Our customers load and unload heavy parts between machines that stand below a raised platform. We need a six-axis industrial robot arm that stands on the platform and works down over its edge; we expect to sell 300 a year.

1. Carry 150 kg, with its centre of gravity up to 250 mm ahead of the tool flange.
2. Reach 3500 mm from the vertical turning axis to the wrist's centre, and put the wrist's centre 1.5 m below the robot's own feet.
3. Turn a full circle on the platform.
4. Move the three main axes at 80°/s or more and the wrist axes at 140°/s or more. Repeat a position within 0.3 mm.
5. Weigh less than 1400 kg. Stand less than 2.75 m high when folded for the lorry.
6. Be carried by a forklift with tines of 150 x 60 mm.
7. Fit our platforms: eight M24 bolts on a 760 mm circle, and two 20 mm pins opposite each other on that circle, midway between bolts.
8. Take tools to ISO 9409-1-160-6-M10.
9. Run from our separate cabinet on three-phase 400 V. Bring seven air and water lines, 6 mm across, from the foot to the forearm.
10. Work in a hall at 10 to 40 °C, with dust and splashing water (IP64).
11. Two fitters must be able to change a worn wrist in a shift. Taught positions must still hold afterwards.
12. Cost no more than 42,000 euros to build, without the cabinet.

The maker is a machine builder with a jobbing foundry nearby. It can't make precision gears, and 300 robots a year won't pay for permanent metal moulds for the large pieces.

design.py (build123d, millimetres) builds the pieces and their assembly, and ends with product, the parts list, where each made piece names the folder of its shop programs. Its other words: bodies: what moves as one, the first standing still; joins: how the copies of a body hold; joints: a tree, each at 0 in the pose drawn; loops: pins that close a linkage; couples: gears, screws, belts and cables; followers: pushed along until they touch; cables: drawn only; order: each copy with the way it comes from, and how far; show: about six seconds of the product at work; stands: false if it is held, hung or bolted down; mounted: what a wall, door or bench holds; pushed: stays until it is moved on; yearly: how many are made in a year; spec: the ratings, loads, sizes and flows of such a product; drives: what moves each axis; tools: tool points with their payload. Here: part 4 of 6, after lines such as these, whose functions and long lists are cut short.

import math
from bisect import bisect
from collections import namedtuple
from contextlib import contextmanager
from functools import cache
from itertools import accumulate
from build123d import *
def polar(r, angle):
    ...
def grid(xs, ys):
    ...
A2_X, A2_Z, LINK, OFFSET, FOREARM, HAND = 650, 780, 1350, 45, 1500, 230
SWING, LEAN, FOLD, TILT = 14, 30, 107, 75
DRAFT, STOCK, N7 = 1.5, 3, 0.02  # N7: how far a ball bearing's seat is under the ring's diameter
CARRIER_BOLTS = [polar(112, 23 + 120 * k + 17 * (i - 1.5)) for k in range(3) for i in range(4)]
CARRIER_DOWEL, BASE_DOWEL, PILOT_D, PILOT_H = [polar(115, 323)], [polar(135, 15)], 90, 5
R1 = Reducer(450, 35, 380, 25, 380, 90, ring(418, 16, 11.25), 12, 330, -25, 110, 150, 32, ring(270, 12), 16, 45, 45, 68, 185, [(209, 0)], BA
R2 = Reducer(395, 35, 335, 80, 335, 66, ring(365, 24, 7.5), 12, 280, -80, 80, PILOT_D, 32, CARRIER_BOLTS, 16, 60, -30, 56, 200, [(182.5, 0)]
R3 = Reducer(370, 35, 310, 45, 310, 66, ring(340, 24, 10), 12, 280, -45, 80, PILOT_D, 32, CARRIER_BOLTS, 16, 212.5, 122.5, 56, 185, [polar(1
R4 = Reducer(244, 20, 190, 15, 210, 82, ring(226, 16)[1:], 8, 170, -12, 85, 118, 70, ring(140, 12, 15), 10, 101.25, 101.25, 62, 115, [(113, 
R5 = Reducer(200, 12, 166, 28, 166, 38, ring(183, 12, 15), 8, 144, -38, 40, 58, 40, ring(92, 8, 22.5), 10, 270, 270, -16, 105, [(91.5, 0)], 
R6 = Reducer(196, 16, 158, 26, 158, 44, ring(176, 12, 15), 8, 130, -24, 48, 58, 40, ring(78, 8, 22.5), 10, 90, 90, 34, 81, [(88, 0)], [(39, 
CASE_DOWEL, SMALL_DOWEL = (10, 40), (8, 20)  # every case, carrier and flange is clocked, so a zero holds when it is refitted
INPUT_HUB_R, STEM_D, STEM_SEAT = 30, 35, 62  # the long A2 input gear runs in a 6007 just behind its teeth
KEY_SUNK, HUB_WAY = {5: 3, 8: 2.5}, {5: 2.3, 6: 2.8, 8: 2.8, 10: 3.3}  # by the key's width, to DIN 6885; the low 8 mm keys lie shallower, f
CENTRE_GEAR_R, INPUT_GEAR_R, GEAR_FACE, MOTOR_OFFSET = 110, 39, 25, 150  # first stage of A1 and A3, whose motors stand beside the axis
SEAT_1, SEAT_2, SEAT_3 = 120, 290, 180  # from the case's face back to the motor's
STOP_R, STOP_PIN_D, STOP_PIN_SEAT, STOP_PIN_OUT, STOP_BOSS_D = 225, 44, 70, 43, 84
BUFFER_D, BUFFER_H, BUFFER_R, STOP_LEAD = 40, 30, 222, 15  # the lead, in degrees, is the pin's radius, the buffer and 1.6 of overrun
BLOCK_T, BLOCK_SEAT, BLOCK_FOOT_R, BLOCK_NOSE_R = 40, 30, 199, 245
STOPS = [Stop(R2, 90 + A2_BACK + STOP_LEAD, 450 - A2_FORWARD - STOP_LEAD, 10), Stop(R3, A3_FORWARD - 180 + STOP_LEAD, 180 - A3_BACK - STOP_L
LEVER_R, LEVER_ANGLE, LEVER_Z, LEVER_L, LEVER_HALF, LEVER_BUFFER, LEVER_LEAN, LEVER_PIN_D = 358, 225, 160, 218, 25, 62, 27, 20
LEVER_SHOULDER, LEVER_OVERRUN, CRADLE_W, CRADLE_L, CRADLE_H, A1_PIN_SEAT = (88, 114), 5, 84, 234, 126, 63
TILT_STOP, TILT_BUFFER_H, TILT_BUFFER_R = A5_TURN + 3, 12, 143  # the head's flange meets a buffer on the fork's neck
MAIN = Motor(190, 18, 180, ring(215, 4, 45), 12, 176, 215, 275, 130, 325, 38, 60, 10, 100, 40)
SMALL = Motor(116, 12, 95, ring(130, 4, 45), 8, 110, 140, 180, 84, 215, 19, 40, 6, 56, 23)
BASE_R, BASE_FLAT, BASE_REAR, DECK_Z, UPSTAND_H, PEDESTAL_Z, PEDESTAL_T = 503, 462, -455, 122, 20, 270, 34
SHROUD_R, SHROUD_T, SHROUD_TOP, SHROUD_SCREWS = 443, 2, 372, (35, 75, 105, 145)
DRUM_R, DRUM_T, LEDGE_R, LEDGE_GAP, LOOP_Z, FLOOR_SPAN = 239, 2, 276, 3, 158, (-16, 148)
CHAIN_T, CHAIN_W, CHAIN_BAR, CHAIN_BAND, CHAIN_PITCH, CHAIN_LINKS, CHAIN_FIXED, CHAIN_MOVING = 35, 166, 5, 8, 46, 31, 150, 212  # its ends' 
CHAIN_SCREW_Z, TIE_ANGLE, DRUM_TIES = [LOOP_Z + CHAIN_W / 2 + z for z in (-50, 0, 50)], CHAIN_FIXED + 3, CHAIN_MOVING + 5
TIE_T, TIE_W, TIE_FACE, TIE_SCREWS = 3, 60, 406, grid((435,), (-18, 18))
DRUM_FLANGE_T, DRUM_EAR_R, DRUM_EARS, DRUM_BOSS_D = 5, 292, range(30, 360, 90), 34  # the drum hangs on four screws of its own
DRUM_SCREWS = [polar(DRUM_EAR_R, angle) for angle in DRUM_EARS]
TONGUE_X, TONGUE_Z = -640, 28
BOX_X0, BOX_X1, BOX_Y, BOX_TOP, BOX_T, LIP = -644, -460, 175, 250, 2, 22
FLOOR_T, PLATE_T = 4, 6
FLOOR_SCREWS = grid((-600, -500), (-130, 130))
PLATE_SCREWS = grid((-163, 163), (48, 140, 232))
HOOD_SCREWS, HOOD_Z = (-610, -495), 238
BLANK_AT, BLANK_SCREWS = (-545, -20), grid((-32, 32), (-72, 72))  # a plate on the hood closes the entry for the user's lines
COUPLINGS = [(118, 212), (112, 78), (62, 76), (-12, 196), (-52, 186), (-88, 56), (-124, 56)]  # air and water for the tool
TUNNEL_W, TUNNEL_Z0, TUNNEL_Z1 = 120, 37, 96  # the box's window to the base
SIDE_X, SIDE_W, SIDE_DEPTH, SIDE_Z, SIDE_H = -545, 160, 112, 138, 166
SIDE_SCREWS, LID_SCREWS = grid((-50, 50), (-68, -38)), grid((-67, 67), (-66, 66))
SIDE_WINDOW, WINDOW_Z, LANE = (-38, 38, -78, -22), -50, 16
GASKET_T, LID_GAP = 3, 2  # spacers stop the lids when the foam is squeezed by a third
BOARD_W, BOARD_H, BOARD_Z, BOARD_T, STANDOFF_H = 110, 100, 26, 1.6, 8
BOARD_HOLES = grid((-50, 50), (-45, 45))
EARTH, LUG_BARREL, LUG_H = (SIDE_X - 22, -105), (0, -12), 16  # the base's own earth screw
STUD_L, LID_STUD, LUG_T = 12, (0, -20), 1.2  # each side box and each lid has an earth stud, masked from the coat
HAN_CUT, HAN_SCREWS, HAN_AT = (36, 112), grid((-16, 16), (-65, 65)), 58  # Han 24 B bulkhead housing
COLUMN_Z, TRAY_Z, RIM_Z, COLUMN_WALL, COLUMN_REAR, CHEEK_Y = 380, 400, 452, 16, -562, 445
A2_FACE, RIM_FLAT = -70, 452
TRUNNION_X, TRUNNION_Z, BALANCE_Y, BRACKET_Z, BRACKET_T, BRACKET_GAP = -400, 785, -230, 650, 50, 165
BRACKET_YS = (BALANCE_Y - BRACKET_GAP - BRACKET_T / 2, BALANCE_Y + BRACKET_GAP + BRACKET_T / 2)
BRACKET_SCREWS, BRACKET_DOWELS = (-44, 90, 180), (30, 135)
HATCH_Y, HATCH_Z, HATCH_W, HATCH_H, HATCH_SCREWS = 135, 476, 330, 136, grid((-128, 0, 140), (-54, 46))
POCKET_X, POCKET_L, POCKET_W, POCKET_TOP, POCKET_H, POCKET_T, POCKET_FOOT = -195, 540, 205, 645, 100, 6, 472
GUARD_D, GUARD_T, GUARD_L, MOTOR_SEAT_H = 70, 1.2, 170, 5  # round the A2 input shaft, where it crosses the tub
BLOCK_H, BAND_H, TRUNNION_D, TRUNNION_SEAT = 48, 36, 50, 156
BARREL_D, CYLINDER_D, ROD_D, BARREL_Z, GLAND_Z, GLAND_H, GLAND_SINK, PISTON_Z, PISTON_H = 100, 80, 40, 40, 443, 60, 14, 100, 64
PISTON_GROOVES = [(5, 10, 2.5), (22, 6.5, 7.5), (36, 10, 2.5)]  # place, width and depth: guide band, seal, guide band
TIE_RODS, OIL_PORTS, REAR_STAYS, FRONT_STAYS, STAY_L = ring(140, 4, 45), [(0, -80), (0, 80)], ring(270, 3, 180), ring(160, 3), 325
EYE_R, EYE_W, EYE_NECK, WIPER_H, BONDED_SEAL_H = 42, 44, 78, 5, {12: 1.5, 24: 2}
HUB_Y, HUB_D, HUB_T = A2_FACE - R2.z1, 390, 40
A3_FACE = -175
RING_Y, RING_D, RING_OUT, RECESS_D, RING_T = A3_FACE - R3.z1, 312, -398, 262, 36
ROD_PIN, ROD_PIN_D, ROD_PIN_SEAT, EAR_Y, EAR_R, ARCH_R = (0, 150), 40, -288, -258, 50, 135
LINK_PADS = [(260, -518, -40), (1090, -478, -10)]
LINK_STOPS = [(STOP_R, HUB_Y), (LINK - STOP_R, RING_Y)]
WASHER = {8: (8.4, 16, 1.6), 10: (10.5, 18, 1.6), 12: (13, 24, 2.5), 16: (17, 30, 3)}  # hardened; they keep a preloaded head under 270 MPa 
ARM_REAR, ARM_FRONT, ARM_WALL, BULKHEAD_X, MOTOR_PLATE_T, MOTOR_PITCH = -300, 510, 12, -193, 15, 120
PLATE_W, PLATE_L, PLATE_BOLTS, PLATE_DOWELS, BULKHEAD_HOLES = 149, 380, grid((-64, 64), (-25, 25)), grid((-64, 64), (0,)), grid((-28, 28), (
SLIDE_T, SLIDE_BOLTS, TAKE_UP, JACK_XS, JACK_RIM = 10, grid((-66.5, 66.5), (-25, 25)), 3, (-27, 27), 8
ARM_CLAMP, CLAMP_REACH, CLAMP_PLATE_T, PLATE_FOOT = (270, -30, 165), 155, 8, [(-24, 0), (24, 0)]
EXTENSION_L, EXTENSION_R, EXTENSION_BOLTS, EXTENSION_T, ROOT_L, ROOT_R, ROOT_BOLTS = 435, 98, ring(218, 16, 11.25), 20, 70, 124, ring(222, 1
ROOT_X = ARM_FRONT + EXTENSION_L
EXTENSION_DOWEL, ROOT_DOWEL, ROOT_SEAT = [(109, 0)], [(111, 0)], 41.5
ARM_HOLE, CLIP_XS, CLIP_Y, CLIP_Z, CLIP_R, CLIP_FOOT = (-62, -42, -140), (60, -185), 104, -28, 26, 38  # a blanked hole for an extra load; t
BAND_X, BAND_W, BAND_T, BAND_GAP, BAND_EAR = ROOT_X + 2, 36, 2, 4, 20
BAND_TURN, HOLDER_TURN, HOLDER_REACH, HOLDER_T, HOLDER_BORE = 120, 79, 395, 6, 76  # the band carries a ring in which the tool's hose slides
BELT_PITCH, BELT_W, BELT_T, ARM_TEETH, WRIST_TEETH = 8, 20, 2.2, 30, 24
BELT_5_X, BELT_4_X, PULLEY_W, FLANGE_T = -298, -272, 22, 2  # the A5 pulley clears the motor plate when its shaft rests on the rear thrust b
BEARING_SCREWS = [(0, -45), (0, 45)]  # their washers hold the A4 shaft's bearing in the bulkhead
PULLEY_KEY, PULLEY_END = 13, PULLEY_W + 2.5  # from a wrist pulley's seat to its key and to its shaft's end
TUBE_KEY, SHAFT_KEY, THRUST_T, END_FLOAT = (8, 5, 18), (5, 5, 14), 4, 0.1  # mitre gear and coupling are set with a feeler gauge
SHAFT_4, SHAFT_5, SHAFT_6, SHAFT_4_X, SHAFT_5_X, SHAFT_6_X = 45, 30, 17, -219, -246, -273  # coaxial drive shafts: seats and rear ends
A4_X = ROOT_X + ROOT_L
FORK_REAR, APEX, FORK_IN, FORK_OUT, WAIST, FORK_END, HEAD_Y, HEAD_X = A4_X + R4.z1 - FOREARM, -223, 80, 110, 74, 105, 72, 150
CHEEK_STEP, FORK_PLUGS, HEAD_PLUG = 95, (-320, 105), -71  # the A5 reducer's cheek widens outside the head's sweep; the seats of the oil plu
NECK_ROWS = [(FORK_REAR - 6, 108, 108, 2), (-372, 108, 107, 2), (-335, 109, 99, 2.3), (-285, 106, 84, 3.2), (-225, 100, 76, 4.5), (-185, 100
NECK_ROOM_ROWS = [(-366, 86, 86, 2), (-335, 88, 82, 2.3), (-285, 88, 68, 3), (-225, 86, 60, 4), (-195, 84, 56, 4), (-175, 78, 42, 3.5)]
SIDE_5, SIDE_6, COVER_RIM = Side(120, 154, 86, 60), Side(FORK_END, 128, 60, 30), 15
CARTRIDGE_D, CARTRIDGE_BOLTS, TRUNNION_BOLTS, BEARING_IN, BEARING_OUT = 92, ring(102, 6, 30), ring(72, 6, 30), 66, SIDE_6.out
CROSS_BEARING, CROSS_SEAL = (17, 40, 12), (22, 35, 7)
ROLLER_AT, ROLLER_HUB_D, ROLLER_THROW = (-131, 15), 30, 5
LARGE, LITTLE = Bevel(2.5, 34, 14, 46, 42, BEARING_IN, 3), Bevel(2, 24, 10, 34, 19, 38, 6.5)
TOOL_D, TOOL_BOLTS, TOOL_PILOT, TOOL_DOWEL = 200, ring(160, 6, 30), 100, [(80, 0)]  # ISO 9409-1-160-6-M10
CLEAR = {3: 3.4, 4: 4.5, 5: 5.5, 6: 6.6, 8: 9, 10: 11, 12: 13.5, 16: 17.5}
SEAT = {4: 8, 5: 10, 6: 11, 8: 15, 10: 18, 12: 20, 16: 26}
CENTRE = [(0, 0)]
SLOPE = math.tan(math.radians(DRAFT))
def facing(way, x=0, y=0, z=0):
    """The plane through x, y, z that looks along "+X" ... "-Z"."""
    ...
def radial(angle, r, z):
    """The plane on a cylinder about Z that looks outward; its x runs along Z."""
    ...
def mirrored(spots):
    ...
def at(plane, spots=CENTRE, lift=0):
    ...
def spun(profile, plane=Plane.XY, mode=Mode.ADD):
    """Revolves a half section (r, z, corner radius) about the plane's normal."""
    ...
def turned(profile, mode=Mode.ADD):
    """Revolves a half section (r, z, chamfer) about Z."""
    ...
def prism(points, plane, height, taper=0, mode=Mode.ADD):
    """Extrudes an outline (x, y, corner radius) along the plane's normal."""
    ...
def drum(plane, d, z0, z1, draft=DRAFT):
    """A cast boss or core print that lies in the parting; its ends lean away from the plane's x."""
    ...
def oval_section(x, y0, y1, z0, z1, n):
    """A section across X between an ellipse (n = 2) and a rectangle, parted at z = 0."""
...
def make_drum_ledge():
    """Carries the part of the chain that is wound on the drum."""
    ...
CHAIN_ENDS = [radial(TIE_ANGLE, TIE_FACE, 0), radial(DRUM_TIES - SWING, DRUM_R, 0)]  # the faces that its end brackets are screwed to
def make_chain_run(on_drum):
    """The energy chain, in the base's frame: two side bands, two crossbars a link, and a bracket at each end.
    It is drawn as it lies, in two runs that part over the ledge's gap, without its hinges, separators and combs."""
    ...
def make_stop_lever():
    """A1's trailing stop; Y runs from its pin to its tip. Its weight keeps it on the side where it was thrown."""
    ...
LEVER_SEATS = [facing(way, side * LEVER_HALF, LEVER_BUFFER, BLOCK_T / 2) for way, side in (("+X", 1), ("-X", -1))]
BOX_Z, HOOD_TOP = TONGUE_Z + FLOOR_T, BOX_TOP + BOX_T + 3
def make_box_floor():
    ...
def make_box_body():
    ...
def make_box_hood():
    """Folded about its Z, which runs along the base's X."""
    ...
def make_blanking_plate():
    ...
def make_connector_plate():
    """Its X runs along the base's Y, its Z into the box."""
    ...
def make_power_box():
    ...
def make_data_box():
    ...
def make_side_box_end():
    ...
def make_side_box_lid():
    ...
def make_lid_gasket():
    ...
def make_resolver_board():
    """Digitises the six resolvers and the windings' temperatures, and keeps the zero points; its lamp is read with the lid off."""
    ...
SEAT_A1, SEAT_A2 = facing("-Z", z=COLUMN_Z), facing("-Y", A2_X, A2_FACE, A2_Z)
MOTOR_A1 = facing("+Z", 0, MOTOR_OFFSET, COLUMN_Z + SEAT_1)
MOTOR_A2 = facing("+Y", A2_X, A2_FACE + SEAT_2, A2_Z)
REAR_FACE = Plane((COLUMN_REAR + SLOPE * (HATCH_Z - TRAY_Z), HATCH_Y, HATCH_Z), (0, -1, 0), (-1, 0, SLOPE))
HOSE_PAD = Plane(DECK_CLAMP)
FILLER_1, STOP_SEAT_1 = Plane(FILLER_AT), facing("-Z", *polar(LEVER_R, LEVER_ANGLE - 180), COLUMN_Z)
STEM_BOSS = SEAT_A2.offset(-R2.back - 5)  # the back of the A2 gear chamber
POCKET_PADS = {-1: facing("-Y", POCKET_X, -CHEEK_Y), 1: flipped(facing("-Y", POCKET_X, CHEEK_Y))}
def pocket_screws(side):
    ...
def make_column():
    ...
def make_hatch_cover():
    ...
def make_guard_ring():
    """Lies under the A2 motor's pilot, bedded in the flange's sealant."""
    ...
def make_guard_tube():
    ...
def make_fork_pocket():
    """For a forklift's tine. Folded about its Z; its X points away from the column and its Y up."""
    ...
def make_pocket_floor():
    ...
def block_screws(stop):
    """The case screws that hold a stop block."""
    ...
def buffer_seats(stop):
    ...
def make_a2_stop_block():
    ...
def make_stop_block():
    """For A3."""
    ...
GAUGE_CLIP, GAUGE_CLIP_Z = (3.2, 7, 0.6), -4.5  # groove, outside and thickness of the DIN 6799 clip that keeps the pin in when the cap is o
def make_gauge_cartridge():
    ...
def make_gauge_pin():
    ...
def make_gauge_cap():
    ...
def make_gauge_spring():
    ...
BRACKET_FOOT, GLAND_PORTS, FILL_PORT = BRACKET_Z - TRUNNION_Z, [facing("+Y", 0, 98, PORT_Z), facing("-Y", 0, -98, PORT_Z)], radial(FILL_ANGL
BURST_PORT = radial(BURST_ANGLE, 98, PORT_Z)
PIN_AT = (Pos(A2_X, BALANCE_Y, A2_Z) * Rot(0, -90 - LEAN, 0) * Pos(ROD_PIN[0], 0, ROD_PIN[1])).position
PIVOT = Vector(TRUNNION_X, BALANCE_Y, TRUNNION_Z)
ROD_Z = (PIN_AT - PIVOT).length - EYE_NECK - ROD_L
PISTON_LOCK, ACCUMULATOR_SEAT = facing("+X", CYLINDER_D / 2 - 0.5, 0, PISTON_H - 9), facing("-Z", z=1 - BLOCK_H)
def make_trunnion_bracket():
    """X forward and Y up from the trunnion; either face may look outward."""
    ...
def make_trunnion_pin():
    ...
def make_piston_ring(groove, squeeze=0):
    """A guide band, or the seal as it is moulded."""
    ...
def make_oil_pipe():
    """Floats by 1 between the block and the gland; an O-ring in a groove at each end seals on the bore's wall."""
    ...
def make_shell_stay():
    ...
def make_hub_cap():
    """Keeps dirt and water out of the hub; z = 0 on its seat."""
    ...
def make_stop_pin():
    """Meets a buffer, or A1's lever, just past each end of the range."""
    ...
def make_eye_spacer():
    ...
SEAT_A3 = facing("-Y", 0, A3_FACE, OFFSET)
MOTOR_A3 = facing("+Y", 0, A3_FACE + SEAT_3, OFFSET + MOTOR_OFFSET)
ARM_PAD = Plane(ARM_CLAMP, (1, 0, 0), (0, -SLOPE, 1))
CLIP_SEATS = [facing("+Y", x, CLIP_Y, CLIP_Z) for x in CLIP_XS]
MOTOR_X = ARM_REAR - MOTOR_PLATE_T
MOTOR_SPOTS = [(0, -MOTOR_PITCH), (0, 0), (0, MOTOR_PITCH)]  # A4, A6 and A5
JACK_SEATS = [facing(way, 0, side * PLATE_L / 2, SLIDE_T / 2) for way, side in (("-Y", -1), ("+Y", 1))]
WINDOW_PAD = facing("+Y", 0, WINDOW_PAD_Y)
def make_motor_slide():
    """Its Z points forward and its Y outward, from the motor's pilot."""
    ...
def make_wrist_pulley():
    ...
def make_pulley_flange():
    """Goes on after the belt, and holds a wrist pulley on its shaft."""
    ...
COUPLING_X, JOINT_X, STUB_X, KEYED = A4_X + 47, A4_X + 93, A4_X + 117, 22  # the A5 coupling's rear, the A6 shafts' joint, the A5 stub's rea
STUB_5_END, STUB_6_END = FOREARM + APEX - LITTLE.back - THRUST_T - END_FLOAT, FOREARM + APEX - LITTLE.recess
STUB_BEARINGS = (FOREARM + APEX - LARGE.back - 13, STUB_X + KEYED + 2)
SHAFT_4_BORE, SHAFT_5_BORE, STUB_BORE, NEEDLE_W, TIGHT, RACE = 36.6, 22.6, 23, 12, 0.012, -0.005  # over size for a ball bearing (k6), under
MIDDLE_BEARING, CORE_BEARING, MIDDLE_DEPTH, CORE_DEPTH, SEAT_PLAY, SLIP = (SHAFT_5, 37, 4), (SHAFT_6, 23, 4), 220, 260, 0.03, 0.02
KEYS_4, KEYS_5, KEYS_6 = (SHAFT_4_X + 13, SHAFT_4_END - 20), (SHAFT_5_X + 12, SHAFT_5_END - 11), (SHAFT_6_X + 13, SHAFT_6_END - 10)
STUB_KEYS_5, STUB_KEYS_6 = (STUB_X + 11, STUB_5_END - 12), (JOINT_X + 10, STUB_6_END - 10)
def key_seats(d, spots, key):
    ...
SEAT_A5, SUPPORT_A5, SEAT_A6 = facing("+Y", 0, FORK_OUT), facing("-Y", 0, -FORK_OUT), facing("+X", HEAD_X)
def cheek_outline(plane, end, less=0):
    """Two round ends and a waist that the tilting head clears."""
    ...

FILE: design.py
def cover_seats(side):
    """For each of a cover's screws: the centre, radius and angle of the rim there."""
    return [*((0, side.end, a) for a in (-100, -35, 35, 100)), *((APEX, WAIST, a) for a in (100, 180, 260)), (-145, WAIST, -90), (-145, WAIST, 90)]


def cover_screws(side):
    return [(x + polar(r - COVER_RIM / 2, a)[0], polar(r - COVER_RIM / 2, a)[1]) for x, r, a in cover_seats(side)]


def tilt_seat(way):
    """The seat of the buffer that the head meets as it tilts toward +Z (way 1) or -Z."""
    (x, z), (u, w) = polar(1, way * TILT_STOP), polar(1, way * (TILT_STOP + 90))
    return Plane(Vector(x, 0, z) * TILT_BUFFER_R + Vector(u, 0, w) * (R6.flange / 2 + TILT_BUFFER_H), (0, 1, 0), (-u, 0, -w))


TILT_SEATS, FORK_OIL = [tilt_seat(way) for way in (1, -1)], [facing(way, FORK_PLUGS[0], side * FORK_PLUGS[1]) for way, side in (("+Y", 1), ("-Y", -1))]
HEAD_OIL = facing("-X", HEAD_PLUG)
ROLLER_SEATS = [side.shift_origin(side.from_local_coords((ROLLER_AT[0] + ROLLER_THROW, ROLLER_AT[1], 0))) for side in (SEAT_A5, SUPPORT_A5)]


def neck(rows):
    return lofted(lambda x, y, z, n: oval_section(x, -y, y, -z, z, n), rows, 12)


@cache
def fork_form():
    """The fork's outside as cast, parted at z = 0."""
    lean = 130 * SLOPE
    with BuildPart() as cheeks:
        extrude(cheek_outline(facing("-Y", 0, 130), FORK_END, -1), 260)
        with BuildPart():
            extrude(cheek_outline(facing("-Y", 0, 130), SIDE_5.end, -1), 130 - CHEEK_STEP)
            prism([(CHEEK_STEP, 0), (CHEEK_STEP + lean, 130), (130, 130), (130, -130), (CHEEK_STEP + lean, -130)], facing("+X", -320), 460, mode=Mode.INTERSECT)
        with BuildPart(mode=Mode.INTERSECT):
            for side in (1, -1):
                prism([(side * y, z) for y, z in ((FORK_IN, 0), (FORK_IN + lean, 130), (FORK_OUT + 2, 130), (FORK_OUT + 2 + lean, 0), (FORK_OUT + 2, -130), (FORK_IN + lean, -130))], facing("+X", -320), 460)
    with BuildPart() as form:
        add(neck(NECK_ROWS))
        add(drum(facing("+X"), 240, FORK_REAR - 2, -165), mode=Mode.INTERSECT)
        for seat in TILT_SEATS:
            split(bisect_by=seat, keep=Keep.BOTTOM)
        add(cheeks.part)
    return form.part


@cache
def fork_prints():
    return [drum(facing("+X"), CARTRIDGE_D - 2 * STOCK, FORK_REAR - 50, -340), drum(facing("+Y", APEX), CARTRIDGE_D - 2 * STOCK, -160, 160),
            drum(facing("+Y"), R5.spigot - 2 * STOCK, 0, 160), drum(facing("+Y"), 106, -160, 10)]


@cache
def fork_room():
    with BuildPart() as room:
        add(neck(NECK_ROOM_ROWS))
        add(fork_prints())
    return room.part

def make_wrist_fork():
    with BuildPart() as fork:
        add(fork_form())
        add(fork_room(), mode=Mode.SUBTRACT)
        rear = facing("-X", FORK_REAR)
        with machining():
            face(rear, 224, 66, 6)
            bore(rear, R4.pilot, PILOT_H + 10, CARTRIDGE_D - 2 * STOCK)
            bore(rear.offset(-PILOT_H - 10), CARTRIDGE_D, 22, CARTRIDGE_D - 2 * STOCK, 0.5)
            tapped(rear, R4.out_bolts, R4.out_m, 22)
            dowel_slot(rear, R4.out_dowel, SMALL_DOWEL[0], 7)
            for cheek, side, roller, oil in zip((SEAT_A5, SUPPORT_A5), (SIDE_5, SIDE_6), ROLLER_SEATS, FORK_OIL):
                port = cheek.shift_origin(cheek.origin + Vector(APEX, 0, 0))
                face(cheek, 2 * side.end + 6, 86, 6)
                face(port, 2 * WAIST + 6, 66, 6)
                flat(cheek, APEX, -40, -100, 100, 6)
                bore(port, CARTRIDGE_D, 44, CARTRIDGE_D - 2 * STOCK, 0.5)
                tapped(port, CARTRIDGE_BOLTS, 5, 15)
                tapped(cheek, cover_screws(side), 5, 11)
                tapped(roller, CENTRE, 8, 20)
                seats(oil, CENTRE, 19, 5)
                tapped(oil, CENTRE, 12, 20, 1.5)
            for seat in TILT_SEATS:
                tapped(seat, CENTRE, 6, 8.5, above=0.5)
            bore(SEAT_A5, R5.spigot, FORK_OUT - FORK_IN + 1, R5.spigot - 2 * STOCK)
            tapped(SEAT_A5, R5.case_bolts, R5.m, 16)
            dowel_slot(SEAT_A5, R5.case_dowel, SMALL_DOWEL[0], SMALL_DOWEL[1] / 2)
            bore(SUPPORT_A5, 120 + N7, 20, 106)  # the support bearing's outer ring floats: only the reducer locates the head
            bore(SUPPORT_A5.offset(-20), 112, FORK_OUT - FORK_IN - 19, 106, 0, False)
            drilled(facing("+Z", 0, FORK_OUT + R5.gauge_z, SIDE_5.end + 2), CENTRE, 18, SIDE_5.end - R5.spigot / 2 + 4)  # for the zeroing cartridge
    return fork.part


@cache
def cover_form(side):
    """A belt cover as cast; z = 0 is its joint face."""
    with BuildPart() as cover:
        extrude(cheek_outline(Plane.XY.offset(-2), side.end), side.cover + 2, taper=2)
        fillet(cover.edges().group_by(Axis.Z)[-1], 20)
    return cover.part


@cache
def cover_prints(side):
    with BuildPart() as seat:
        extrude(cheek_outline(Plane.XY.offset(-2), side.end, COVER_RIM), -30, taper=4)
    return [seat.part]


@cache
def cover_room(side):
    with BuildPart() as room:
        extrude(cheek_outline(Plane.XY.offset(-2), side.end, COVER_RIM), side.cover - 4, taper=2)
        fillet(room.edges().group_by(Axis.Z)[-1], 6)
    return room.part


def belt_cover(side):
    """Its cast inside stays 5 clear of all that turns; round the cartridge it is bored."""
    with BuildPart() as cover:
        add(cover_form(side))
        add(cover_room(side), mode=Mode.SUBTRACT)
        with machining():
            flat(facing("-Z"), APEX - WAIST - 6, side.end + 6, -side.end - 6, side.end + 6, 2)
            bore(facing("-Z", APEX), 121, 21, 110, 0, False)
            drilled(facing("-Z"), mirrored(cover_screws(side)), CLEAR[5], side.seat + 1)
            for x, r, angle in cover_seats(side):  # scallops for the screws' heads
                out = Vector(*polar(1, angle))
                keyseat(Plane(Vector(x, 0, side.cover) + out * (r - COVER_RIM / 2 + 6), out, (0, 0, 1)), SEAT[5], SEAT[5] + 12, side.cover - side.seat)
    return cover.part


def make_a5_belt_cover():
    return belt_cover(SIDE_5)


def make_belt_cover():
    """For A6."""
    return belt_cover(SIDE_6)


def bearing_seats(out):
    """The inside of a sleeve with a 6203 in each end, and an oil seal behind the outer one."""
    (_, d, wide), (_, seal, high) = CROSS_BEARING, CROSS_SEAL
    r, lip = (d - N7) / 2, out - wide - high - 1
    return [(r, out, 0.5), (r, out - wide), (seal / 2, out - wide, 0.5), (seal / 2, lip), (14.5, lip), (14.5, BEARING_IN + wide), (r, BEARING_IN + wide), (r, BEARING_IN, 0.5)]


def cartridge_body(out):
    r = CARTRIDGE_D / 2 - 0.02
    neck = [(30, BEARING_OUT), (30, out, 1)] if out > BEARING_OUT else []
    with BuildPart() as cartridge:
        turned([(26, BEARING_IN, 1), (32, 90), (r, 90, 1), (r, FORK_OUT), (57, FORK_OUT, 0.5), (57, BEARING_OUT, 1), *neck, *bearing_seats(out)])
        with machining():
            seats(facing("+Z", z=BEARING_OUT - 6), CARTRIDGE_BOLTS, 9.5, 6)
            drilled(facing("+Z", z=BEARING_OUT - 6), CARTRIDGE_BOLTS, CLEAR[5], 13)
    return cartridge.part


def make_a5_cartridge():
    return cartridge_body(SIDE_5.out)


def make_bevel_cartridge():
    """For A6."""
    return cartridge_body(SIDE_6.out)


def make_roller_post():
    """Lifts the A5 belt's roller to its belt."""
    with BuildPart() as post:
        turned([(4.25, 0), (18, 0, 0.5), (18, SIDE_5.out - SIDE_6.out, 0.5), (4.25, SIDE_5.out - SIDE_6.out)])
    return post.part


def make_tilt_trunnion():
    """Carries the head in the support bearing, and the A6 shaft that lies on the tilt axis."""
    r = R5.pilot / 2 - 0.02
    with BuildPart() as trunnion:
        turned([(r, BEARING_IN, 1), (r, HEAD_Y), (42.5, HEAD_Y, 1), (42.5, FORK_OUT), (47, FORK_OUT, 0.5), (47, BEARING_OUT, 1), *bearing_seats(BEARING_OUT)])
        with machining():
            seats(facing("+Z", z=BEARING_OUT - 8), TRUNNION_BOLTS, SEAT[6], 8)
            drilled(facing("+Z", z=BEARING_OUT - 8), TRUNNION_BOLTS, CLEAR[6], BEARING_OUT - HEAD_Y - 7)
    return trunnion.part


def make_neck_sleeve():
    """Carries the stub shafts in two 6006, with the oil seal between them; the A4 reducer's pilot holds it down."""
    r, z, seat = CARTRIDGE_D / 2 - 0.02, FORK_REAR + PILOT_H, (55 - N7) / 2
    front, rear = (x - FOREARM for x in STUB_BEARINGS)
    with BuildPart() as sleeve:
        turned([(28.5, z, 0.5), (R4.pilot / 2 - 0.5, z, 0.5), (R4.pilot / 2 - 0.5, z + 10, 0.5), (r, z + 10), (r, z + 30, 1), (35, z + 30), (35, front + 13, 1), (seat, front + 13, 0.5), (seat, front), (23.5, front, 0.5),
                (23.5, front - 8), (20, front - 8), (20, rear + 14), (seat, rear + 14), (seat, rear - 1), (28.5, rear - 3)])
    return sleeve.part


def cross_shaft(bevel, out):
    """The seal runs on its ground middle."""
    r, middle, wide, top = (SHAFT_6 + TIGHT) / 2, CROSS_SEAL[0] / 2, CROSS_BEARING[2], out + PULLEY_END
    with BuildPart() as shaft:
        turned([(0, bevel.recess), (r, bevel.recess, 0.5), (r, BEARING_IN + wide), (middle, BEARING_IN + wide), (middle, out - wide, 0.5), (r, out - wide), (r, top, 0.5), (0, top)])
        with machining():
            tapped(facing("+Z", z=top), CENTRE, 6, 14)
            key_seats(SHAFT_6, (bevel.recess + 10, out + PULLEY_KEY), SHAFT_KEY)
    return shaft.part


def make_a5_cross_shaft():
    return cross_shaft(LARGE, SIDE_5.out)


def make_a6_cross_shaft():
    return cross_shaft(LITTLE, SIDE_6.out)


def make_gear_spacer():
    with BuildPart() as spacer:
        turned([(SHAFT_6 / 2 + 0.05, LITTLE.back, 0.3), (11, LITTLE.back, 0.3), (11, BEARING_IN, 0.3), (SHAFT_6 / 2 + 0.05, BEARING_IN, 0.3)])
    return spacer.part


@cache
def head_form():
    """The tilting head as cast, parted at z = 0."""
    with BuildPart() as form:
        add(drum(facing("+Y"), 148, -HEAD_Y - 2, HEAD_Y + 2))
        spun([(0, 0), (62, 0), (70, 98, 20), (R6.flange / 2, 130, 14), (R6.flange / 2, HEAD_X + 6), (0, HEAD_X + 6)], facing("+X"))
        add(drum(facing("+X"), 220, -100, HEAD_X + 2), mode=Mode.INTERSECT)
    return form.part


@cache
def head_prints():
    return [drum(facing("+Y"), R5.pilot - 2 * STOCK, -120, 120), drum(facing("+X"), R6.spigot - 2 * STOCK, HEAD_X - R6.back - 4, HEAD_X + 60)]


@cache
def head_room():
    with BuildPart() as room:
        spun([(0, -46), (42, -46, 8), (42, 46, 8), (0, 46)], facing("+Y"))
        spun([(0, 0), (23, 0), (23, 65), (50, 65, 8), (56, 104), (70, 122), (0, 122)], facing("+X"))
        add(head_prints())
    return room.part


def make_wrist_head():
    with BuildPart() as head:
        add(head_form())
        add(head_room(), mode=Mode.SUBTRACT)
        with machining():
            for side, spots, m, depth in ((facing("+Y", 0, HEAD_Y), R5.out_bolts, R5.out_m, 22), (facing("-Y", 0, -HEAD_Y), TRUNNION_BOLTS, 6, 15)):
                face(side, 156, 32, 5)
                bore(side, R5.pilot, 28, R5.pilot - 2 * STOCK)
                tapped(side, spots, m, depth)
            face(SEAT_A6, R6.flange + 6, 130, 5)
            bore(SEAT_A6, R6.spigot, R6.back + 2, R6.spigot - 2 * STOCK)
            tapped(SEAT_A6, R6.case_bolts, R6.m, 16)
            dowel_slot(SEAT_A6, R6.case_dowel, SMALL_DOWEL[0], SMALL_DOWEL[1] / 2)
            dowel_slot(facing("+Y", 0, HEAD_Y), R5.out_dowel, SMALL_DOWEL[0], PILOT_H)
            seats(HEAD_OIL, CENTRE, 19, 4)
            tapped(HEAD_OIL, CENTRE, 12, 14, 1.5)
            drilled(HEAD_OIL, CENTRE, 10.5, 32)
            bore(facing("+X", 65), 52 - N7, 36, 46, 0)
    return head.part


def make_tool_flange():
    z, r = HEAD_X + R6.z1, TOOL_D / 2
    with BuildPart() as flange:
        turned([(0, z + PILOT_H + 1), (R6.pilot / 2, z + PILOT_H + 1), (R6.pilot / 2, z, 0.5), (R6.carrier / 2, z, 0.5), (R6.carrier / 2, z + 6), (r, z + 6, 3), (r, HAND, 1), (TOOL_PILOT / 2, HAND, 1), (TOOL_PILOT / 2, HAND - 8), (0, HAND - 8)])
        with machining():
            tapped(facing("+Z", z=HAND), TOOL_BOLTS, 10, 16)
            reamed(facing("+Z", z=HAND), TOOL_DOWEL, 10, 12)
            dowel_slot(facing("-Z", z=z), R6.out_dowel, SMALL_DOWEL[0], 7)
            seats(facing("+Z", z=HAND - 19), R6.out_bolts, SEAT[10], 11)
            drilled(facing("+Z", z=HAND - 19), R6.out_bolts, CLEAR[10], HAND - z - 18)
    return flange.part


# ---------------------------------------------------------------- where things stand

BASE, COLUMN = Rot(0, 0, SWING), Location()
LINK_ARM = Pos(A2_X, 0, A2_Z) * Rot(0, -90 - LEAN, 0)
ARM = LINK_ARM * Pos(LINK, 0, 0) * Rot(0, -FOLD, 0) * Pos(0, 0, -OFFSET)
WRIST = ARM * Pos(FOREARM, 0, 0)
TILTED = WRIST * Rot(0, TILT, 0)
BALANCE = Plane(PIVOT, (0, 1, 0), PIN_AT - PIVOT).location


def on(frame, plane, spots=CENTRE, lift=0):
    return [frame * place for place in at(plane, spots, lift)]


def over(places, spots=CENTRE, lift=0):
    return [place * Pos(x, y, lift) for place in places for x, y in spots]


def laid(frame, way, x=0, y=0, z=0):
    return frame * facing(way, x, y, z).location


def beside_block(stop):
    """The case screws that hold no stop block."""
    return [spot for spot in stop.unit.case_bolts if spot not in block_screws(stop)]


OVER = Rot(180, 0, 0)
A4_LINE, A6_LINE = laid(ARM, "+X"), laid(TILTED, "+X")
UNITS = [R1, R2, R3, R4, R5, R6]
CASES = [SEAT_A1.location, SEAT_A2.location, ARM * SEAT_A3.location, A4_LINE * Pos(0, 0, A4_X), WRIST * SEAT_A5.location, TILTED * SEAT_A6.location]
CARRIERS = [BASE * SEAT_A1.location, laid(LINK_ARM, "-Y", 0, A2_FACE), laid(LINK_ARM, "-Y", LINK, A3_FACE), CASES[3], TILTED * SEAT_A5.location, CASES[5]]
MAIN_MOTORS = [MOTOR_A1.location * OVER * Rot(0, 0, 180), MOTOR_A2.location * OVER * Rot(0, 0, 180), ARM * MOTOR_A3.location * OVER]
WRIST_MOTORS = over([A4_LINE], [MOTOR_SPOTS[k] for k in (0, 2, 1)], MOTOR_X)
SLIDES, INSPECTION = [WRIST_MOTORS[0] * Rot(0, 0, 180), WRIST_MOTORS[1]], ARM * WINDOW_PAD.location
JACKS = [A4_LINE * Pos(0, 0, MOTOR_X) * seat.location for seat in JACK_SEATS]
SLIDE_SEATS = [place * OVER for place in over(SLIDES, SLIDE_BOLTS)]
WRIST_ROTORS = [*WRIST_MOTORS[:2], WRIST_MOTORS[2] * Rot(0, 0, 180)]
INPUT_SCREWS = [place * INPUT_SCREW.offset(-0.5).location for place in MAIN_MOTORS]
GUARD = MAIN_MOTORS[1] * Pos(0, 0, MOTOR_SEAT_H)
MOTORS = [*((place, MAIN) for place in MAIN_MOTORS), *((place, SMALL) for place in WRIST_MOTORS)]
PLUGS = [place * socket(motor).location for place, motor in MOTORS for socket in (power_socket, signal_socket)]
PLUG_THREADS = [thread for _, motor in MOTORS for thread in (motor.socket, 23)]
GAUGES = [place * gauge_seat(unit).location for place, unit in zip(CASES, UNITS)]
OIL_PLUGS = [FILLER_1.location, CARRIERS[0] * DRAIN_1.location, *(place * seat.location for place, unit in zip(CASES, UNITS) for seat in oil_seats(unit)),
             *(WRIST * seat.location for seat in FORK_OIL), TILTED * HEAD_OIL.location]
BLOCKS = over(CASES[1:3], lift=R2.thick)
LEVER = BASE * LEVER_PIVOT.location * Rot(0, 0, LEVER_LEAN) * Pos(0, 0, -BLOCK_T / 2)
BUFFERS = [*(block * seat.location for block, stop in zip(BLOCKS, STOPS) for seat in buffer_seats(stop)), *(LEVER * seat.location for seat in LEVER_SEATS)]
HUBS = [laid(LINK_ARM, "-Y", 0, HUB_Y - HUB_T), laid(LINK_ARM, "-Y", LINK, RING_Y - RING_T)]
STOP_PINS = [*(laid(LINK_ARM, "+Y", *spot) for spot in LINK_STOPS), STOP_SEAT_1.offset(STOP_PIN_SEAT - A1_PIN_SEAT).location]
BRACKETS = [laid(COLUMN, "-Y", TRUNNION_X, y, TRUNNION_Z) for y in BRACKET_YS]
OUTWARD = [BRACKETS[0], BRACKETS[1] * OVER]
BRACKET_SEATS = [Pos(TRUNNION_X, y, BRACKET_Z) for y in BRACKET_YS]
DOWELS = [*over(CARRIERS[:1], BASE_DOWEL, R1.z1 - 20), *over(CARRIERS[1:3], CARRIER_DOWEL, R2.z1 - 20), *over(BRACKET_SEATS, grid(BRACKET_DOWELS, [0]), -20)]
CASE_DOWELS = [place for case, unit in zip(CASES[:3], UNITS) for place in over([case], unit.case_dowel, -CASE_DOWEL[1] / 2)]
SMALL_DOWELS = [*(place for case, unit in zip(CASES[3:], UNITS[3:]) for place in over([case], unit.case_dowel, -10)), *over(CARRIERS[3:4], R4.out_dowel, R4.z1 - 13), *over(CARRIERS[4:5], R5.out_dowel, R5.z0 - PILOT_H),
                *over(CARRIERS[5:], R6.out_dowel, R6.z1 - 13), *over([A4_LINE], EXTENSION_DOWEL, ARM_FRONT - 10), *over([A4_LINE], ROOT_DOWEL, ROOT_X - 10),
                *over([A4_LINE], PLATE_DOWELS, ARM_REAR - 10)]
HUB_SEATS, BRACKET_HEADS = over(HUBS, CARRIER_BOLTS, -WASHER[16][2]), over(BRACKET_SEATS, grid(BRACKET_SCREWS, [0]), 40)
FLANGE_SEATS = [*over([A4_LINE], EXTENSION_BOLTS, ARM_FRONT + EXTENSION_T), *over([A4_LINE], ROOT_BOLTS, ROOT_X + ROOT_SEAT)]
CLIPS = [ARM * seat.location * Rot(0, 0, 180) for seat in CLIP_SEATS]
BLANKING_SCREW = ARM * facing("-Z", *ARM_HOLE).offset(-3).location
POCKETS = [Plane((POCKET_X, side * CHEEK_Y, 0), (0, side, 0), (side, 0, 0)).location for side in (-1, 1)]
CLAMP_PLATE = ARM * ARM_PAD.location
CLAMPS = [HOSE_PAD.location, *(laid(LINK_ARM, "-Y", *pad) for pad in LINK_PADS), CLAMP_PLATE * Pos(0, -CLAMP_REACH, CLAMP_PLATE_T) * Rot(0, 0, 90)]

SIDE_BOXES = [BASE * Pos(SIDE_X, -BOX_Y, SIDE_Z) * Rot(0, 0, 180), BASE * Pos(SIDE_X, BOX_Y, SIDE_Z)]
PANEL = laid(BASE, "+X", BOX_X0 - PLATE_T)
CONNECTORS = [laid(SIDE_BOXES[0], "+X", SIDE_W / 2, HAN_AT), laid(SIDE_BOXES[1], "-X", -SIDE_W / 2, HAN_AT)]
LIDS = [laid(box, "+Y", 0, SIDE_DEPTH) for box in SIDE_BOXES]
GROMMETS, LUG = [laid(box, "+Y", 0, BOX_T, WINDOW_Z) for box in SIDE_BOXES], BASE * Pos(*EARTH, TONGUE_Z)
TUNNEL = laid(BASE, "+X", BOX_X1, 0, (TUNNEL_Z0 + TUNNEL_Z1) / 2)
GROMMET_HOLES = [grid((x,), (-LANE, 0, LANE)) for x in (-LANE / 2, LANE / 2)]
STUDS = [laid(SIDE_BOXES[0], "+X", -SIDE_W / 2, HAN_AT), laid(SIDE_BOXES[1], "-X", SIDE_W / 2, HAN_AT), *(place * OVER for place in over(LIDS, [LID_STUD], LID_GAP + BOX_T))]
STUD_LUGS = [*over(STUDS, lift=BOX_T), *(place * Rot(0, 0, 180) for place in over(STUDS[:2], lift=BOX_T + LUG_T))]
BLANK, TIE_BRACKET = BASE * Pos(*BLANK_AT, HOOD_TOP), laid(BASE * TIE_FRAME, "-Y")
CHAIN_SEATS = [place for end in CHAIN_ENDS for place in on(BASE, end, grid(CHAIN_SCREW_Z, (0,)))]
MAIN_CABLE, WRIST_CABLE, SIGNAL_CABLE, EARTH_LEAD, AIR_LINE = 15, 12, 7, 5, 6
BOARD = laid(SIDE_BOXES[1], "+Y", 0, STANDOFF_H, BOARD_Z)
SIDE_WALLS = [place * OVER for box in SIDE_BOXES for place in on(box, facing("-Y"), SIDE_SCREWS)]
HOOD_WALLS = [laid(box, "+Y", x - SIDE_X if box is SIDE_BOXES[1] else SIDE_X - x, 0, HOOD_Z - SIDE_Z) for box in SIDE_BOXES for x in HOOD_SCREWS]
BOX_FACES = [*(place * OVER for place in over([PANEL], PLATE_SCREWS, PLATE_T)), *SIDE_WALLS, *HOOD_WALLS, *over(LIDS, LID_SCREWS), *over([BLANK], BLANK_SCREWS)]  # where a screw enters the sheet that has its nut
SHROUD_SEATS = [BASE * radial(angle + turn, SHROUD_R + SHROUD_T, DECK_Z + 10).location for turn in (0, 180) for angle in SHROUD_SCREWS]

BLOCK_REAR, GLAND = laid(BALANCE, "-Z", z=-BLOCK_H), BALANCE * Pos(0, 0, GLAND_Z)
TRUNNIONS = [laid(BALANCE, "-X", -TRUNNION_SEAT), laid(BALANCE, "+X", TRUNNION_SEAT)]
STAYS = [*over([BLOCK_REAR], REAR_STAYS), *over([GLAND], FRONT_STAYS, GLAND_H)]
PORTS = [GLAND * port.location for port in (*GLAND_PORTS, FILL_PORT, BURST_PORT)]
PISTON, ROD_PIN_PLACE = BALANCE * Pos(0, 0, ROD_Z - PISTON_H), laid(LINK_ARM, "-Y", ROD_PIN[0], HUB_Y, ROD_PIN[1])
SET_SCREWS = [LINK_ARM * Pos(ROD_PIN[0], -330, ROD_PIN[1] + 45), PISTON * PISTON_LOCK.offset(-2.5).location]
PIPES, ACCUMULATORS = over([BALANCE], OIL_PORTS, BLOCK_H - 14.5), on(BALANCE, ACCUMULATOR_SEAT, OIL_PORTS)
TIE_ROD_L, CUP_OVER = 535, 0.04  # a drawn needle cup is oversize until it is pressed in

APEX_REAR = laid(WRIST, "-X", APEX)
PORT_SIDES = [laid(WRIST, "+Y", APEX), laid(WRIST, "-Y", APEX), laid(TILTED, "-Y")]  # the two cartridges and the trunnion
CROSS = [side * Rot(0, 0, 180 / bevel.teeth) for side, bevel in zip(PORT_SIDES, (LARGE, LITTLE, LITTLE))]
OUTS = [SIDE_5.out, SIDE_6.out, SIDE_6.out, SIDE_5.out]
WRIST_PULLEYS = [place * Pos(0, 0, out - BEARING_OUT) for place, out in zip([*CROSS, CASES[4] * Pos(0, 0, -FORK_OUT)], OUTS)]
ROLLER_POST = WRIST * ROLLER_SEATS[0].location
ROLLERS = [WRIST * seat.location * Pos(-ROLLER_THROW, 0, side.out - BEARING_OUT) for seat, side in zip(ROLLER_SEATS, (SIDE_5, SIDE_6))]
CROSS_BEARINGS = [side * Pos(0, 0, z) for side, out in zip(PORT_SIDES, OUTS) for z in (BEARING_IN, out - CROSS_BEARING[2])]
CROSS_SEALS = [place * Pos(0, 0, -1) * OVER for place in CROSS_BEARINGS[1::2]]  # every seal's lip looks at the oil
DISCS = [*over(WRIST_PULLEYS, lift=BEARING_OUT + PULLEY_W + 3), *over(WRIST_MOTORS[:2], lift=SMALL.nose + 0.5), *on(ARM, facing("-X", BULKHEAD_X), BEARING_SCREWS)]  # where an end screw holds a disc
COVERS = [WRIST * SEAT_A5.location, WRIST * SUPPORT_A5.location]
BAND = A4_LINE * Pos(0, 0, BAND_X) * Rot(0, 0, BAND_TURN)
HOLDER = A4_LINE * Pos(0, 0, BAND_X + (BAND_W - HOLDER_T) / 2) * Rot(0, 0, HOLDER_TURN)
HOSE_BUSH = HOLDER * Pos(HOLDER_REACH, 0, HOLDER_T)
BAND_EARS = [laid(BAND, way, ROOT_R + 16, side * (BAND_GAP / 2 + BAND_T), BAND_W / 2) for way, side in (("+Y", 1), ("-Y", -1))]
TUBE_KEYS = [A4_LINE * Pos(d / 2 - KEY_SUNK[8], 0, z) for d, spots in ((SHAFT_4, KEYS_4), (SHAFT_5, KEYS_5 + STUB_KEYS_5)) for z in spots]
CROSS_KEYS = [(shaft, (bevel.recess + 10, out + PULLEY_KEY)) for shaft, bevel, out in zip(CROSS, (LARGE, LITTLE, LITTLE), OUTS)]
SHAFT_KEYS = [place * Pos(SHAFT_6 / 2 - KEY_SUNK[5], 0, z) for place, spots in ((A4_LINE, KEYS_6), *CROSS_KEYS, (A4_LINE, STUB_KEYS_6)) for z in spots]
THRUST_BEARINGS = [A4_LINE * Pos(0, 0, x + END_FLOAT / 2) for x in (SHAFT_5_X - THRUST_T - END_FLOAT, STUB_X - THRUST_T - END_FLOAT, STUB_5_END)]

if __name__ == "__main__":
    screw = cache(make_screw)
    shroud, box_end, box_lid, connector, clinch_nut = make_base_shroud(), make_side_box_end(), make_side_box_lid(), make_connector(), make_clinch_nut()
    coupling, standoff, small_nut, dowel = make_fitting(16, 12, 19, 7, (14, 14), 8), make_round((1.5, 0), (2.1, 0), (2.1, STANDOFF_H), (1.5, STANDOFF_H)), make_nut(4, 7, 3.2), make_dowel(16, 40)
    pocket, pocket_floor, clamp, stop_pin, hub_cap = make_fork_pocket(), make_pocket_floor(), make_hose_clamp(), make_stop_pin(), make_hub_cap()
    buffer, tilt_buffer, case_dowel, small_dowel = make_buffer(BUFFER_D, BUFFER_H, 10), make_buffer(25, TILT_BUFFER_H, 6), make_dowel(*CASE_DOWEL), make_dowel(*SMALL_DOWEL)
    cartridge, gauge_pin, gauge_spring, gauge_cap, oil_plug, plug = make_gauge_cartridge(), make_gauge_pin(), make_gauge_spring(), make_gauge_cap(), make_oil_plug(), make_plug(23)
    main_stator, main_brake, main_resolver, main_rotor = make_motor_stator(MAIN), make_motor_brake(MAIN), make_motor_resolver(MAIN), make_motor_rotor(MAIN)
    wrist_stator, wrist_brake, wrist_resolver, wrist_rotor = make_motor_stator(SMALL), make_motor_brake(SMALL), make_motor_resolver(SMALL), make_motor_rotor(SMALL)
    bracket, bush, trunnion_cap, trunnion_pin, stay = make_trunnion_bracket(), make_trunnion_bush(), make_sealing_cap(75, 7), make_trunnion_pin(), make_shell_stay()
    oil_pipe, pipe_seal, tie_rod, tie_nut, accumulator = make_oil_pipe(), make_o_ring(12.5, 2), make_round((0, -TIE_ROD_L), (8, -TIE_ROD_L, 0.6), (8, 0), (0, 0)), make_nut(16, 24, 14.8), make_accumulator()

    cap_seal, tube_key, shaft_key, eye_spacer, motor_slide = make_o_ring(85, 3), make_key(*TUBE_KEY), make_key(*SHAFT_KEY), make_eye_spacer(), make_motor_slide()
    middle_inner, middle_outer, core_inner, core_outer = (make(*size, 0.5) for size in (MIDDLE_BEARING, CORE_BEARING) for make in (make_inner_ring, make_outer_ring))
    little_bevel, wrist_pulley, wrist_belt, arm_belt = make_bevel(LITTLE, SHAFT_6, 5), make_wrist_pulley(), make_wrist_belt(), make_belt(ARM_TEETH, MOTOR_PITCH)
    cross_shaft_6, spacer, washer, thrust_bearing = make_a6_cross_shaft(), make_gear_spacer(), make_sleeve(6.6, 22, 2), make_sleeve(SHAFT_6 + 0.05, 29.9, THRUST_T)
    cross_inner, cross_outer, cross_seal, pulley_flange = make_inner_ring(*CROSS_BEARING), make_outer_ring(*CROSS_BEARING), make_lip_seal(*CROSS_SEAL), make_pulley_flange()
    stub_inner, stub_outer, stub_needles = make_inner_ring(SHAFT_5, 55, 13), make_outer_ring(SHAFT_5, 55, 13), make_sleeve(SHAFT_6 + 0.04, STUB_BORE + CUP_OVER, NEEDLE_W)
    roller_hub, roller, power_plug, clip, set_screw = make_roller_hub(), make_tension_roller(), make_plug(MAIN.socket), make_cable_clip(), make_set_screw(10, 25)
    earth_stud, stud_lug, stud_nut, guide_band = make_round((0, 0), (3, 0), (3, STUD_L, 0.6), (0, STUD_L)), make_earth_lug(6), make_nut(6, 10, 5.2), make_piston_ring(PISTON_GROOVES[0])
    hard_washer, bonded_seal = {m: make_sleeve(*size) for m, size in WASHER.items()}, {m: make_sleeve(m + 0.7, outside, BONDED_SEAL_H[m]) for m, outside in ((12, 18), (24, 32))}
    lock_nut, gasket, lid_spacer, carrier_cap, gear_screw = make_nut(16, 22, 5), make_lid_gasket(), make_sleeve(5.3, 9, LID_GAP), make_sealing_cap(R2.hollow, 7), make_set_screw(6, 8)
    gauge_clip = make_e_clip(*GAUGE_CLIP)
    assembly = Compound(children=[
        BASE * make_base_frame(),  # Base frame-1
        *[BASE * Rot(0, 0, turn) * shroud for turn in (0, 180)],  # Base shroud
        *[place * screw(6, 10, True) for place in SHROUD_SEATS],  # Shroud screw
        BASE * Pos(0, 0, LOOP_Z - DRUM_T) * make_loop_floor(),  # Loop floor-1
        TIE_BRACKET * make_tie_bracket(),  # Tie bracket-1
        *[place * screw(5, 12, True) for place in over([BASE * TIE_FRAME], TIE_SCREWS, DECK_Z + UPSTAND_H + TIE_T)],  # Tie bracket screw
        BASE * make_chain_run(False),  # Chain outer run-1
        BASE * make_chain_run(True),  # Chain inner run-1
        *[place * screw(5, 12, True) for place in over(CHAIN_SEATS, lift=CHAIN_BAR)],  # Chain screw
        *[place * OVER * clinch_nut for place in over(CHAIN_SEATS[:3], lift=-TIE_T) + over(CHAIN_SEATS[3:], lift=-DRUM_T)],  # Chain nut
        LEVER * make_stop_lever(),  # Stop lever-1
        BASE * LEVER_PIVOT.location * Pos(0, 0, -40) * make_dowel(LEVER_PIN_D, 80),  # Lever pin-1
        BASE * Pos(0, 0, TONGUE_Z) * make_box_floor(),  # Box floor-1
        *[place * screw(8, 16) for place in over([BASE], FLOOR_SCREWS, BOX_Z)],  # Floor screw
        LUG * make_earth_lug(8),  # Earth lug-1
        LUG * Pos(0, 0, LUG_T) * screw(8, 12),  # Earth screw-1
        *[place * earth_stud for place in STUDS],  # Earth stud
        *[place * stud_lug for place in STUD_LUGS],  # Stud lug
        *[place * stud_nut for place in over(STUD_LUGS[4:] + STUD_LUGS[2:4], lift=LUG_T)],  # Stud nut
        BASE * make_box_body(),  # Box body-1
        TUNNEL * make_tunnel_grommet(),  # Tunnel grommet-1
        laid(BASE, "+X") * make_box_hood(),  # Box hood-1
        BLANK * make_blanking_plate(),  # Blanking plate-1
        PANEL * make_connector_plate(),  # Connector plate-1
        *[place * OVER * coupling for place in over([PANEL], COUPLINGS)],  # Bulkhead coupling
        *[place * lock_nut for place in over([PANEL], COUPLINGS, PLATE_T)],  # Lock nut
        *[place * screw(5, 10, True) for place in over(BOX_FACES[:6], lift=PLATE_T)],  # Panel screw
        SIDE_BOXES[0] * make_power_box(),  # Power box-1
        SIDE_BOXES[1] * make_data_box(),  # Data box-1
        *[box * Pos(0, 0, z) * box_end for box in SIDE_BOXES for z in (-SIDE_H / 2 - BOX_T, SIDE_H / 2)],  # Side box end
        GROMMETS[0] * make_grommet((GROMMET_HOLES[0], MAIN_CABLE), (GROMMET_HOLES[1], WRIST_CABLE), ([(SIDE_X - EARTH[0], 0)], EARTH_LEAD)),  # Power grommet-1
        GROMMETS[1] * make_grommet((GROMMET_HOLES[0] + GROMMET_HOLES[1], SIGNAL_CABLE)),  # Data grommet-1
        *[place * box_lid for place in over(LIDS, lift=LID_GAP)],  # Side box lid
        *[place * gasket for place in over(LIDS, lift=LID_GAP - GASKET_T)],  # Lid gasket
        *[place * lid_spacer for place in over(LIDS, LID_SCREWS)],  # Lid spacer
        *[place * screw(5, 8, True) for place in over(SIDE_WALLS + HOOD_WALLS, lift=BOX_T) + over(LIDS, LID_SCREWS, LID_GAP + BOX_T) + over([BLANK], BLANK_SCREWS, BOX_T)],  # Box screw
        *[place * Pos(0, 0, -BOX_T) * OVER * clinch_nut for place in BOX_FACES],  # Clinch nut
        CONNECTORS[0] * connector,  # Heavy connector-1
        CONNECTORS[1] * make_connector(),  # Data connector-1
        *[place * screw(4, 12) for place in over(CONNECTORS, HAN_SCREWS, 5)],  # Connector screw
        *[place * OVER * small_nut for place in over(CONNECTORS, HAN_SCREWS, -BOX_T)],  # Connector nut
        *[place * standoff for place in over([BOARD], BOARD_HOLES, -STANDOFF_H)],  # Standoff
        BOARD * make_resolver_board(),  # Resolver board-1
        *[place * screw(3, 6) for place in over([BOARD], BOARD_HOLES, BOARD_T)],  # Board screw

        CASES[0] * make_reducer_case(R1),  # A1 reducer case-1
        CARRIERS[0] * make_reducer_carrier(R1, gear=True),  # A1 reducer carrier-1
        MAIN_MOTORS[0] * make_main_input(R1, SEAT_1, INPUT_GEAR_R),  # A1 input gear-1
        *[place * screw(16, 65) for place in over(CARRIERS[:1], R1.out_bolts, R1.z1 + PEDESTAL_T)],  # A1 carrier screw
        *[place * screw(12, 60) for place in over(CASES[:1], R1.case_bolts, R1.thick)],  # A1 case screw
        CASES[0] * Pos(0, 0, -10) * make_o_ring(375, 3),  # A1 case seal-1
        Pos(0, 0, COLUMN_Z - DRUM_FLANGE_T) * make_drum_flange(),  # Drum flange-1
        *[place * screw(8, 20) for place in over(CASES[:1], mirrored(DRUM_SCREWS), DRUM_FLANGE_T)],  # Drum screw
        Pos(0, 0, LOOP_Z) * make_loop_drum(),  # Loop drum-1
        Pos(0, 0, LOOP_Z - DRUM_T) * make_drum_ledge(),  # Drum ledge-1
        COLUMN * make_column(),  # Column-1
        REAR_FACE.location * make_hatch_cover(),  # Hatch cover-1
        *[place * screw(6, 12, True) for place in at(REAR_FACE, HATCH_SCREWS, 3)],  # Hatch screw
        *[place * pocket for place in POCKETS],  # Fork pocket
        *[laid(place, "-Y", 0, POCKET_TOP - POCKET_H + POCKET_T) * pocket_floor for place in POCKETS],  # Pocket floor
        *[place * screw(12, 25) for side, pad in POCKET_PADS.items() for place in at(pad, pocket_screws(side), POCKET_T)],  # Pocket screw
        CASES[1] * make_reducer_case(R2),  # A2 reducer case-1
        CARRIERS[1] * make_reducer_carrier(R2),  # A2 reducer carrier-1
        MAIN_MOTORS[1] * make_main_input(R2, SEAT_2, 15),  # A2 input gear-1
        STEM_BOSS.location * Pos(0, 0, -21) * make_lip_seal(STEM_D, STEM_SEAT, 7),  # Input seal-1
        STEM_BOSS.location * Pos(0, 0, -14) * make_inner_ring(STEM_D, STEM_SEAT, 14),  # Stem bearing inner-1
        STEM_BOSS.location * Pos(0, 0, -14) * make_outer_ring(STEM_D, STEM_SEAT, 14),  # Stem bearing outer-1
        GUARD * Pos(0, 0, -GUARD_T) * make_guard_ring(),  # Guard ring-1
        GUARD * make_guard_tube(),  # Guard tube-1
        *[place * Pos(0, 0, unit.z1 + PILOT_H - 7) * carrier_cap for place, unit in zip(CARRIERS[:3], UNITS)],  # Carrier cap
        CASES[1] * Pos(0, 0, -10) * make_o_ring(330, 3),  # A2 case seal-1
        CASES[2] * Pos(0, 0, -10) * make_o_ring(305, 3),  # Case seal-1
        *[place * screw(12, 60) for block, stop in zip(BLOCKS, STOPS) for place in over([block], beside_block(stop))],  # Case screw
        BLOCKS[0] * make_a2_stop_block(),  # A2 stop block-1
        BLOCKS[1] * make_stop_block(),  # Stop block-1
        *[place * screw(12, 90) for block, stop in zip(BLOCKS, STOPS) for place in over([block], block_screws(stop), BLOCK_SEAT)],  # Stop block screw
        *[place * buffer for place in BUFFERS],  # Buffer
        *[place * oil_plug for place in OIL_PLUGS],  # Oil plug
        *[place * dowel for place in DOWELS],  # Dowel
        *[place * case_dowel for place in CASE_DOWELS],  # Case dowel
        *[place * small_dowel for place in SMALL_DOWELS],  # Small dowel
        *[place * main_stator for place in MAIN_MOTORS],  # Main motor stator
        *[place * main_rotor for place in MAIN_MOTORS],  # Main motor rotor
        *[place * main_brake for place in MAIN_MOTORS],  # Main motor brake
        *[place * main_resolver for place in MAIN_MOTORS],  # Main motor resolver
        *[place * OVER * screw(12, 40) for place in over(MAIN_MOTORS, MAIN.bolts, -MAIN.plate)],  # Main motor screw
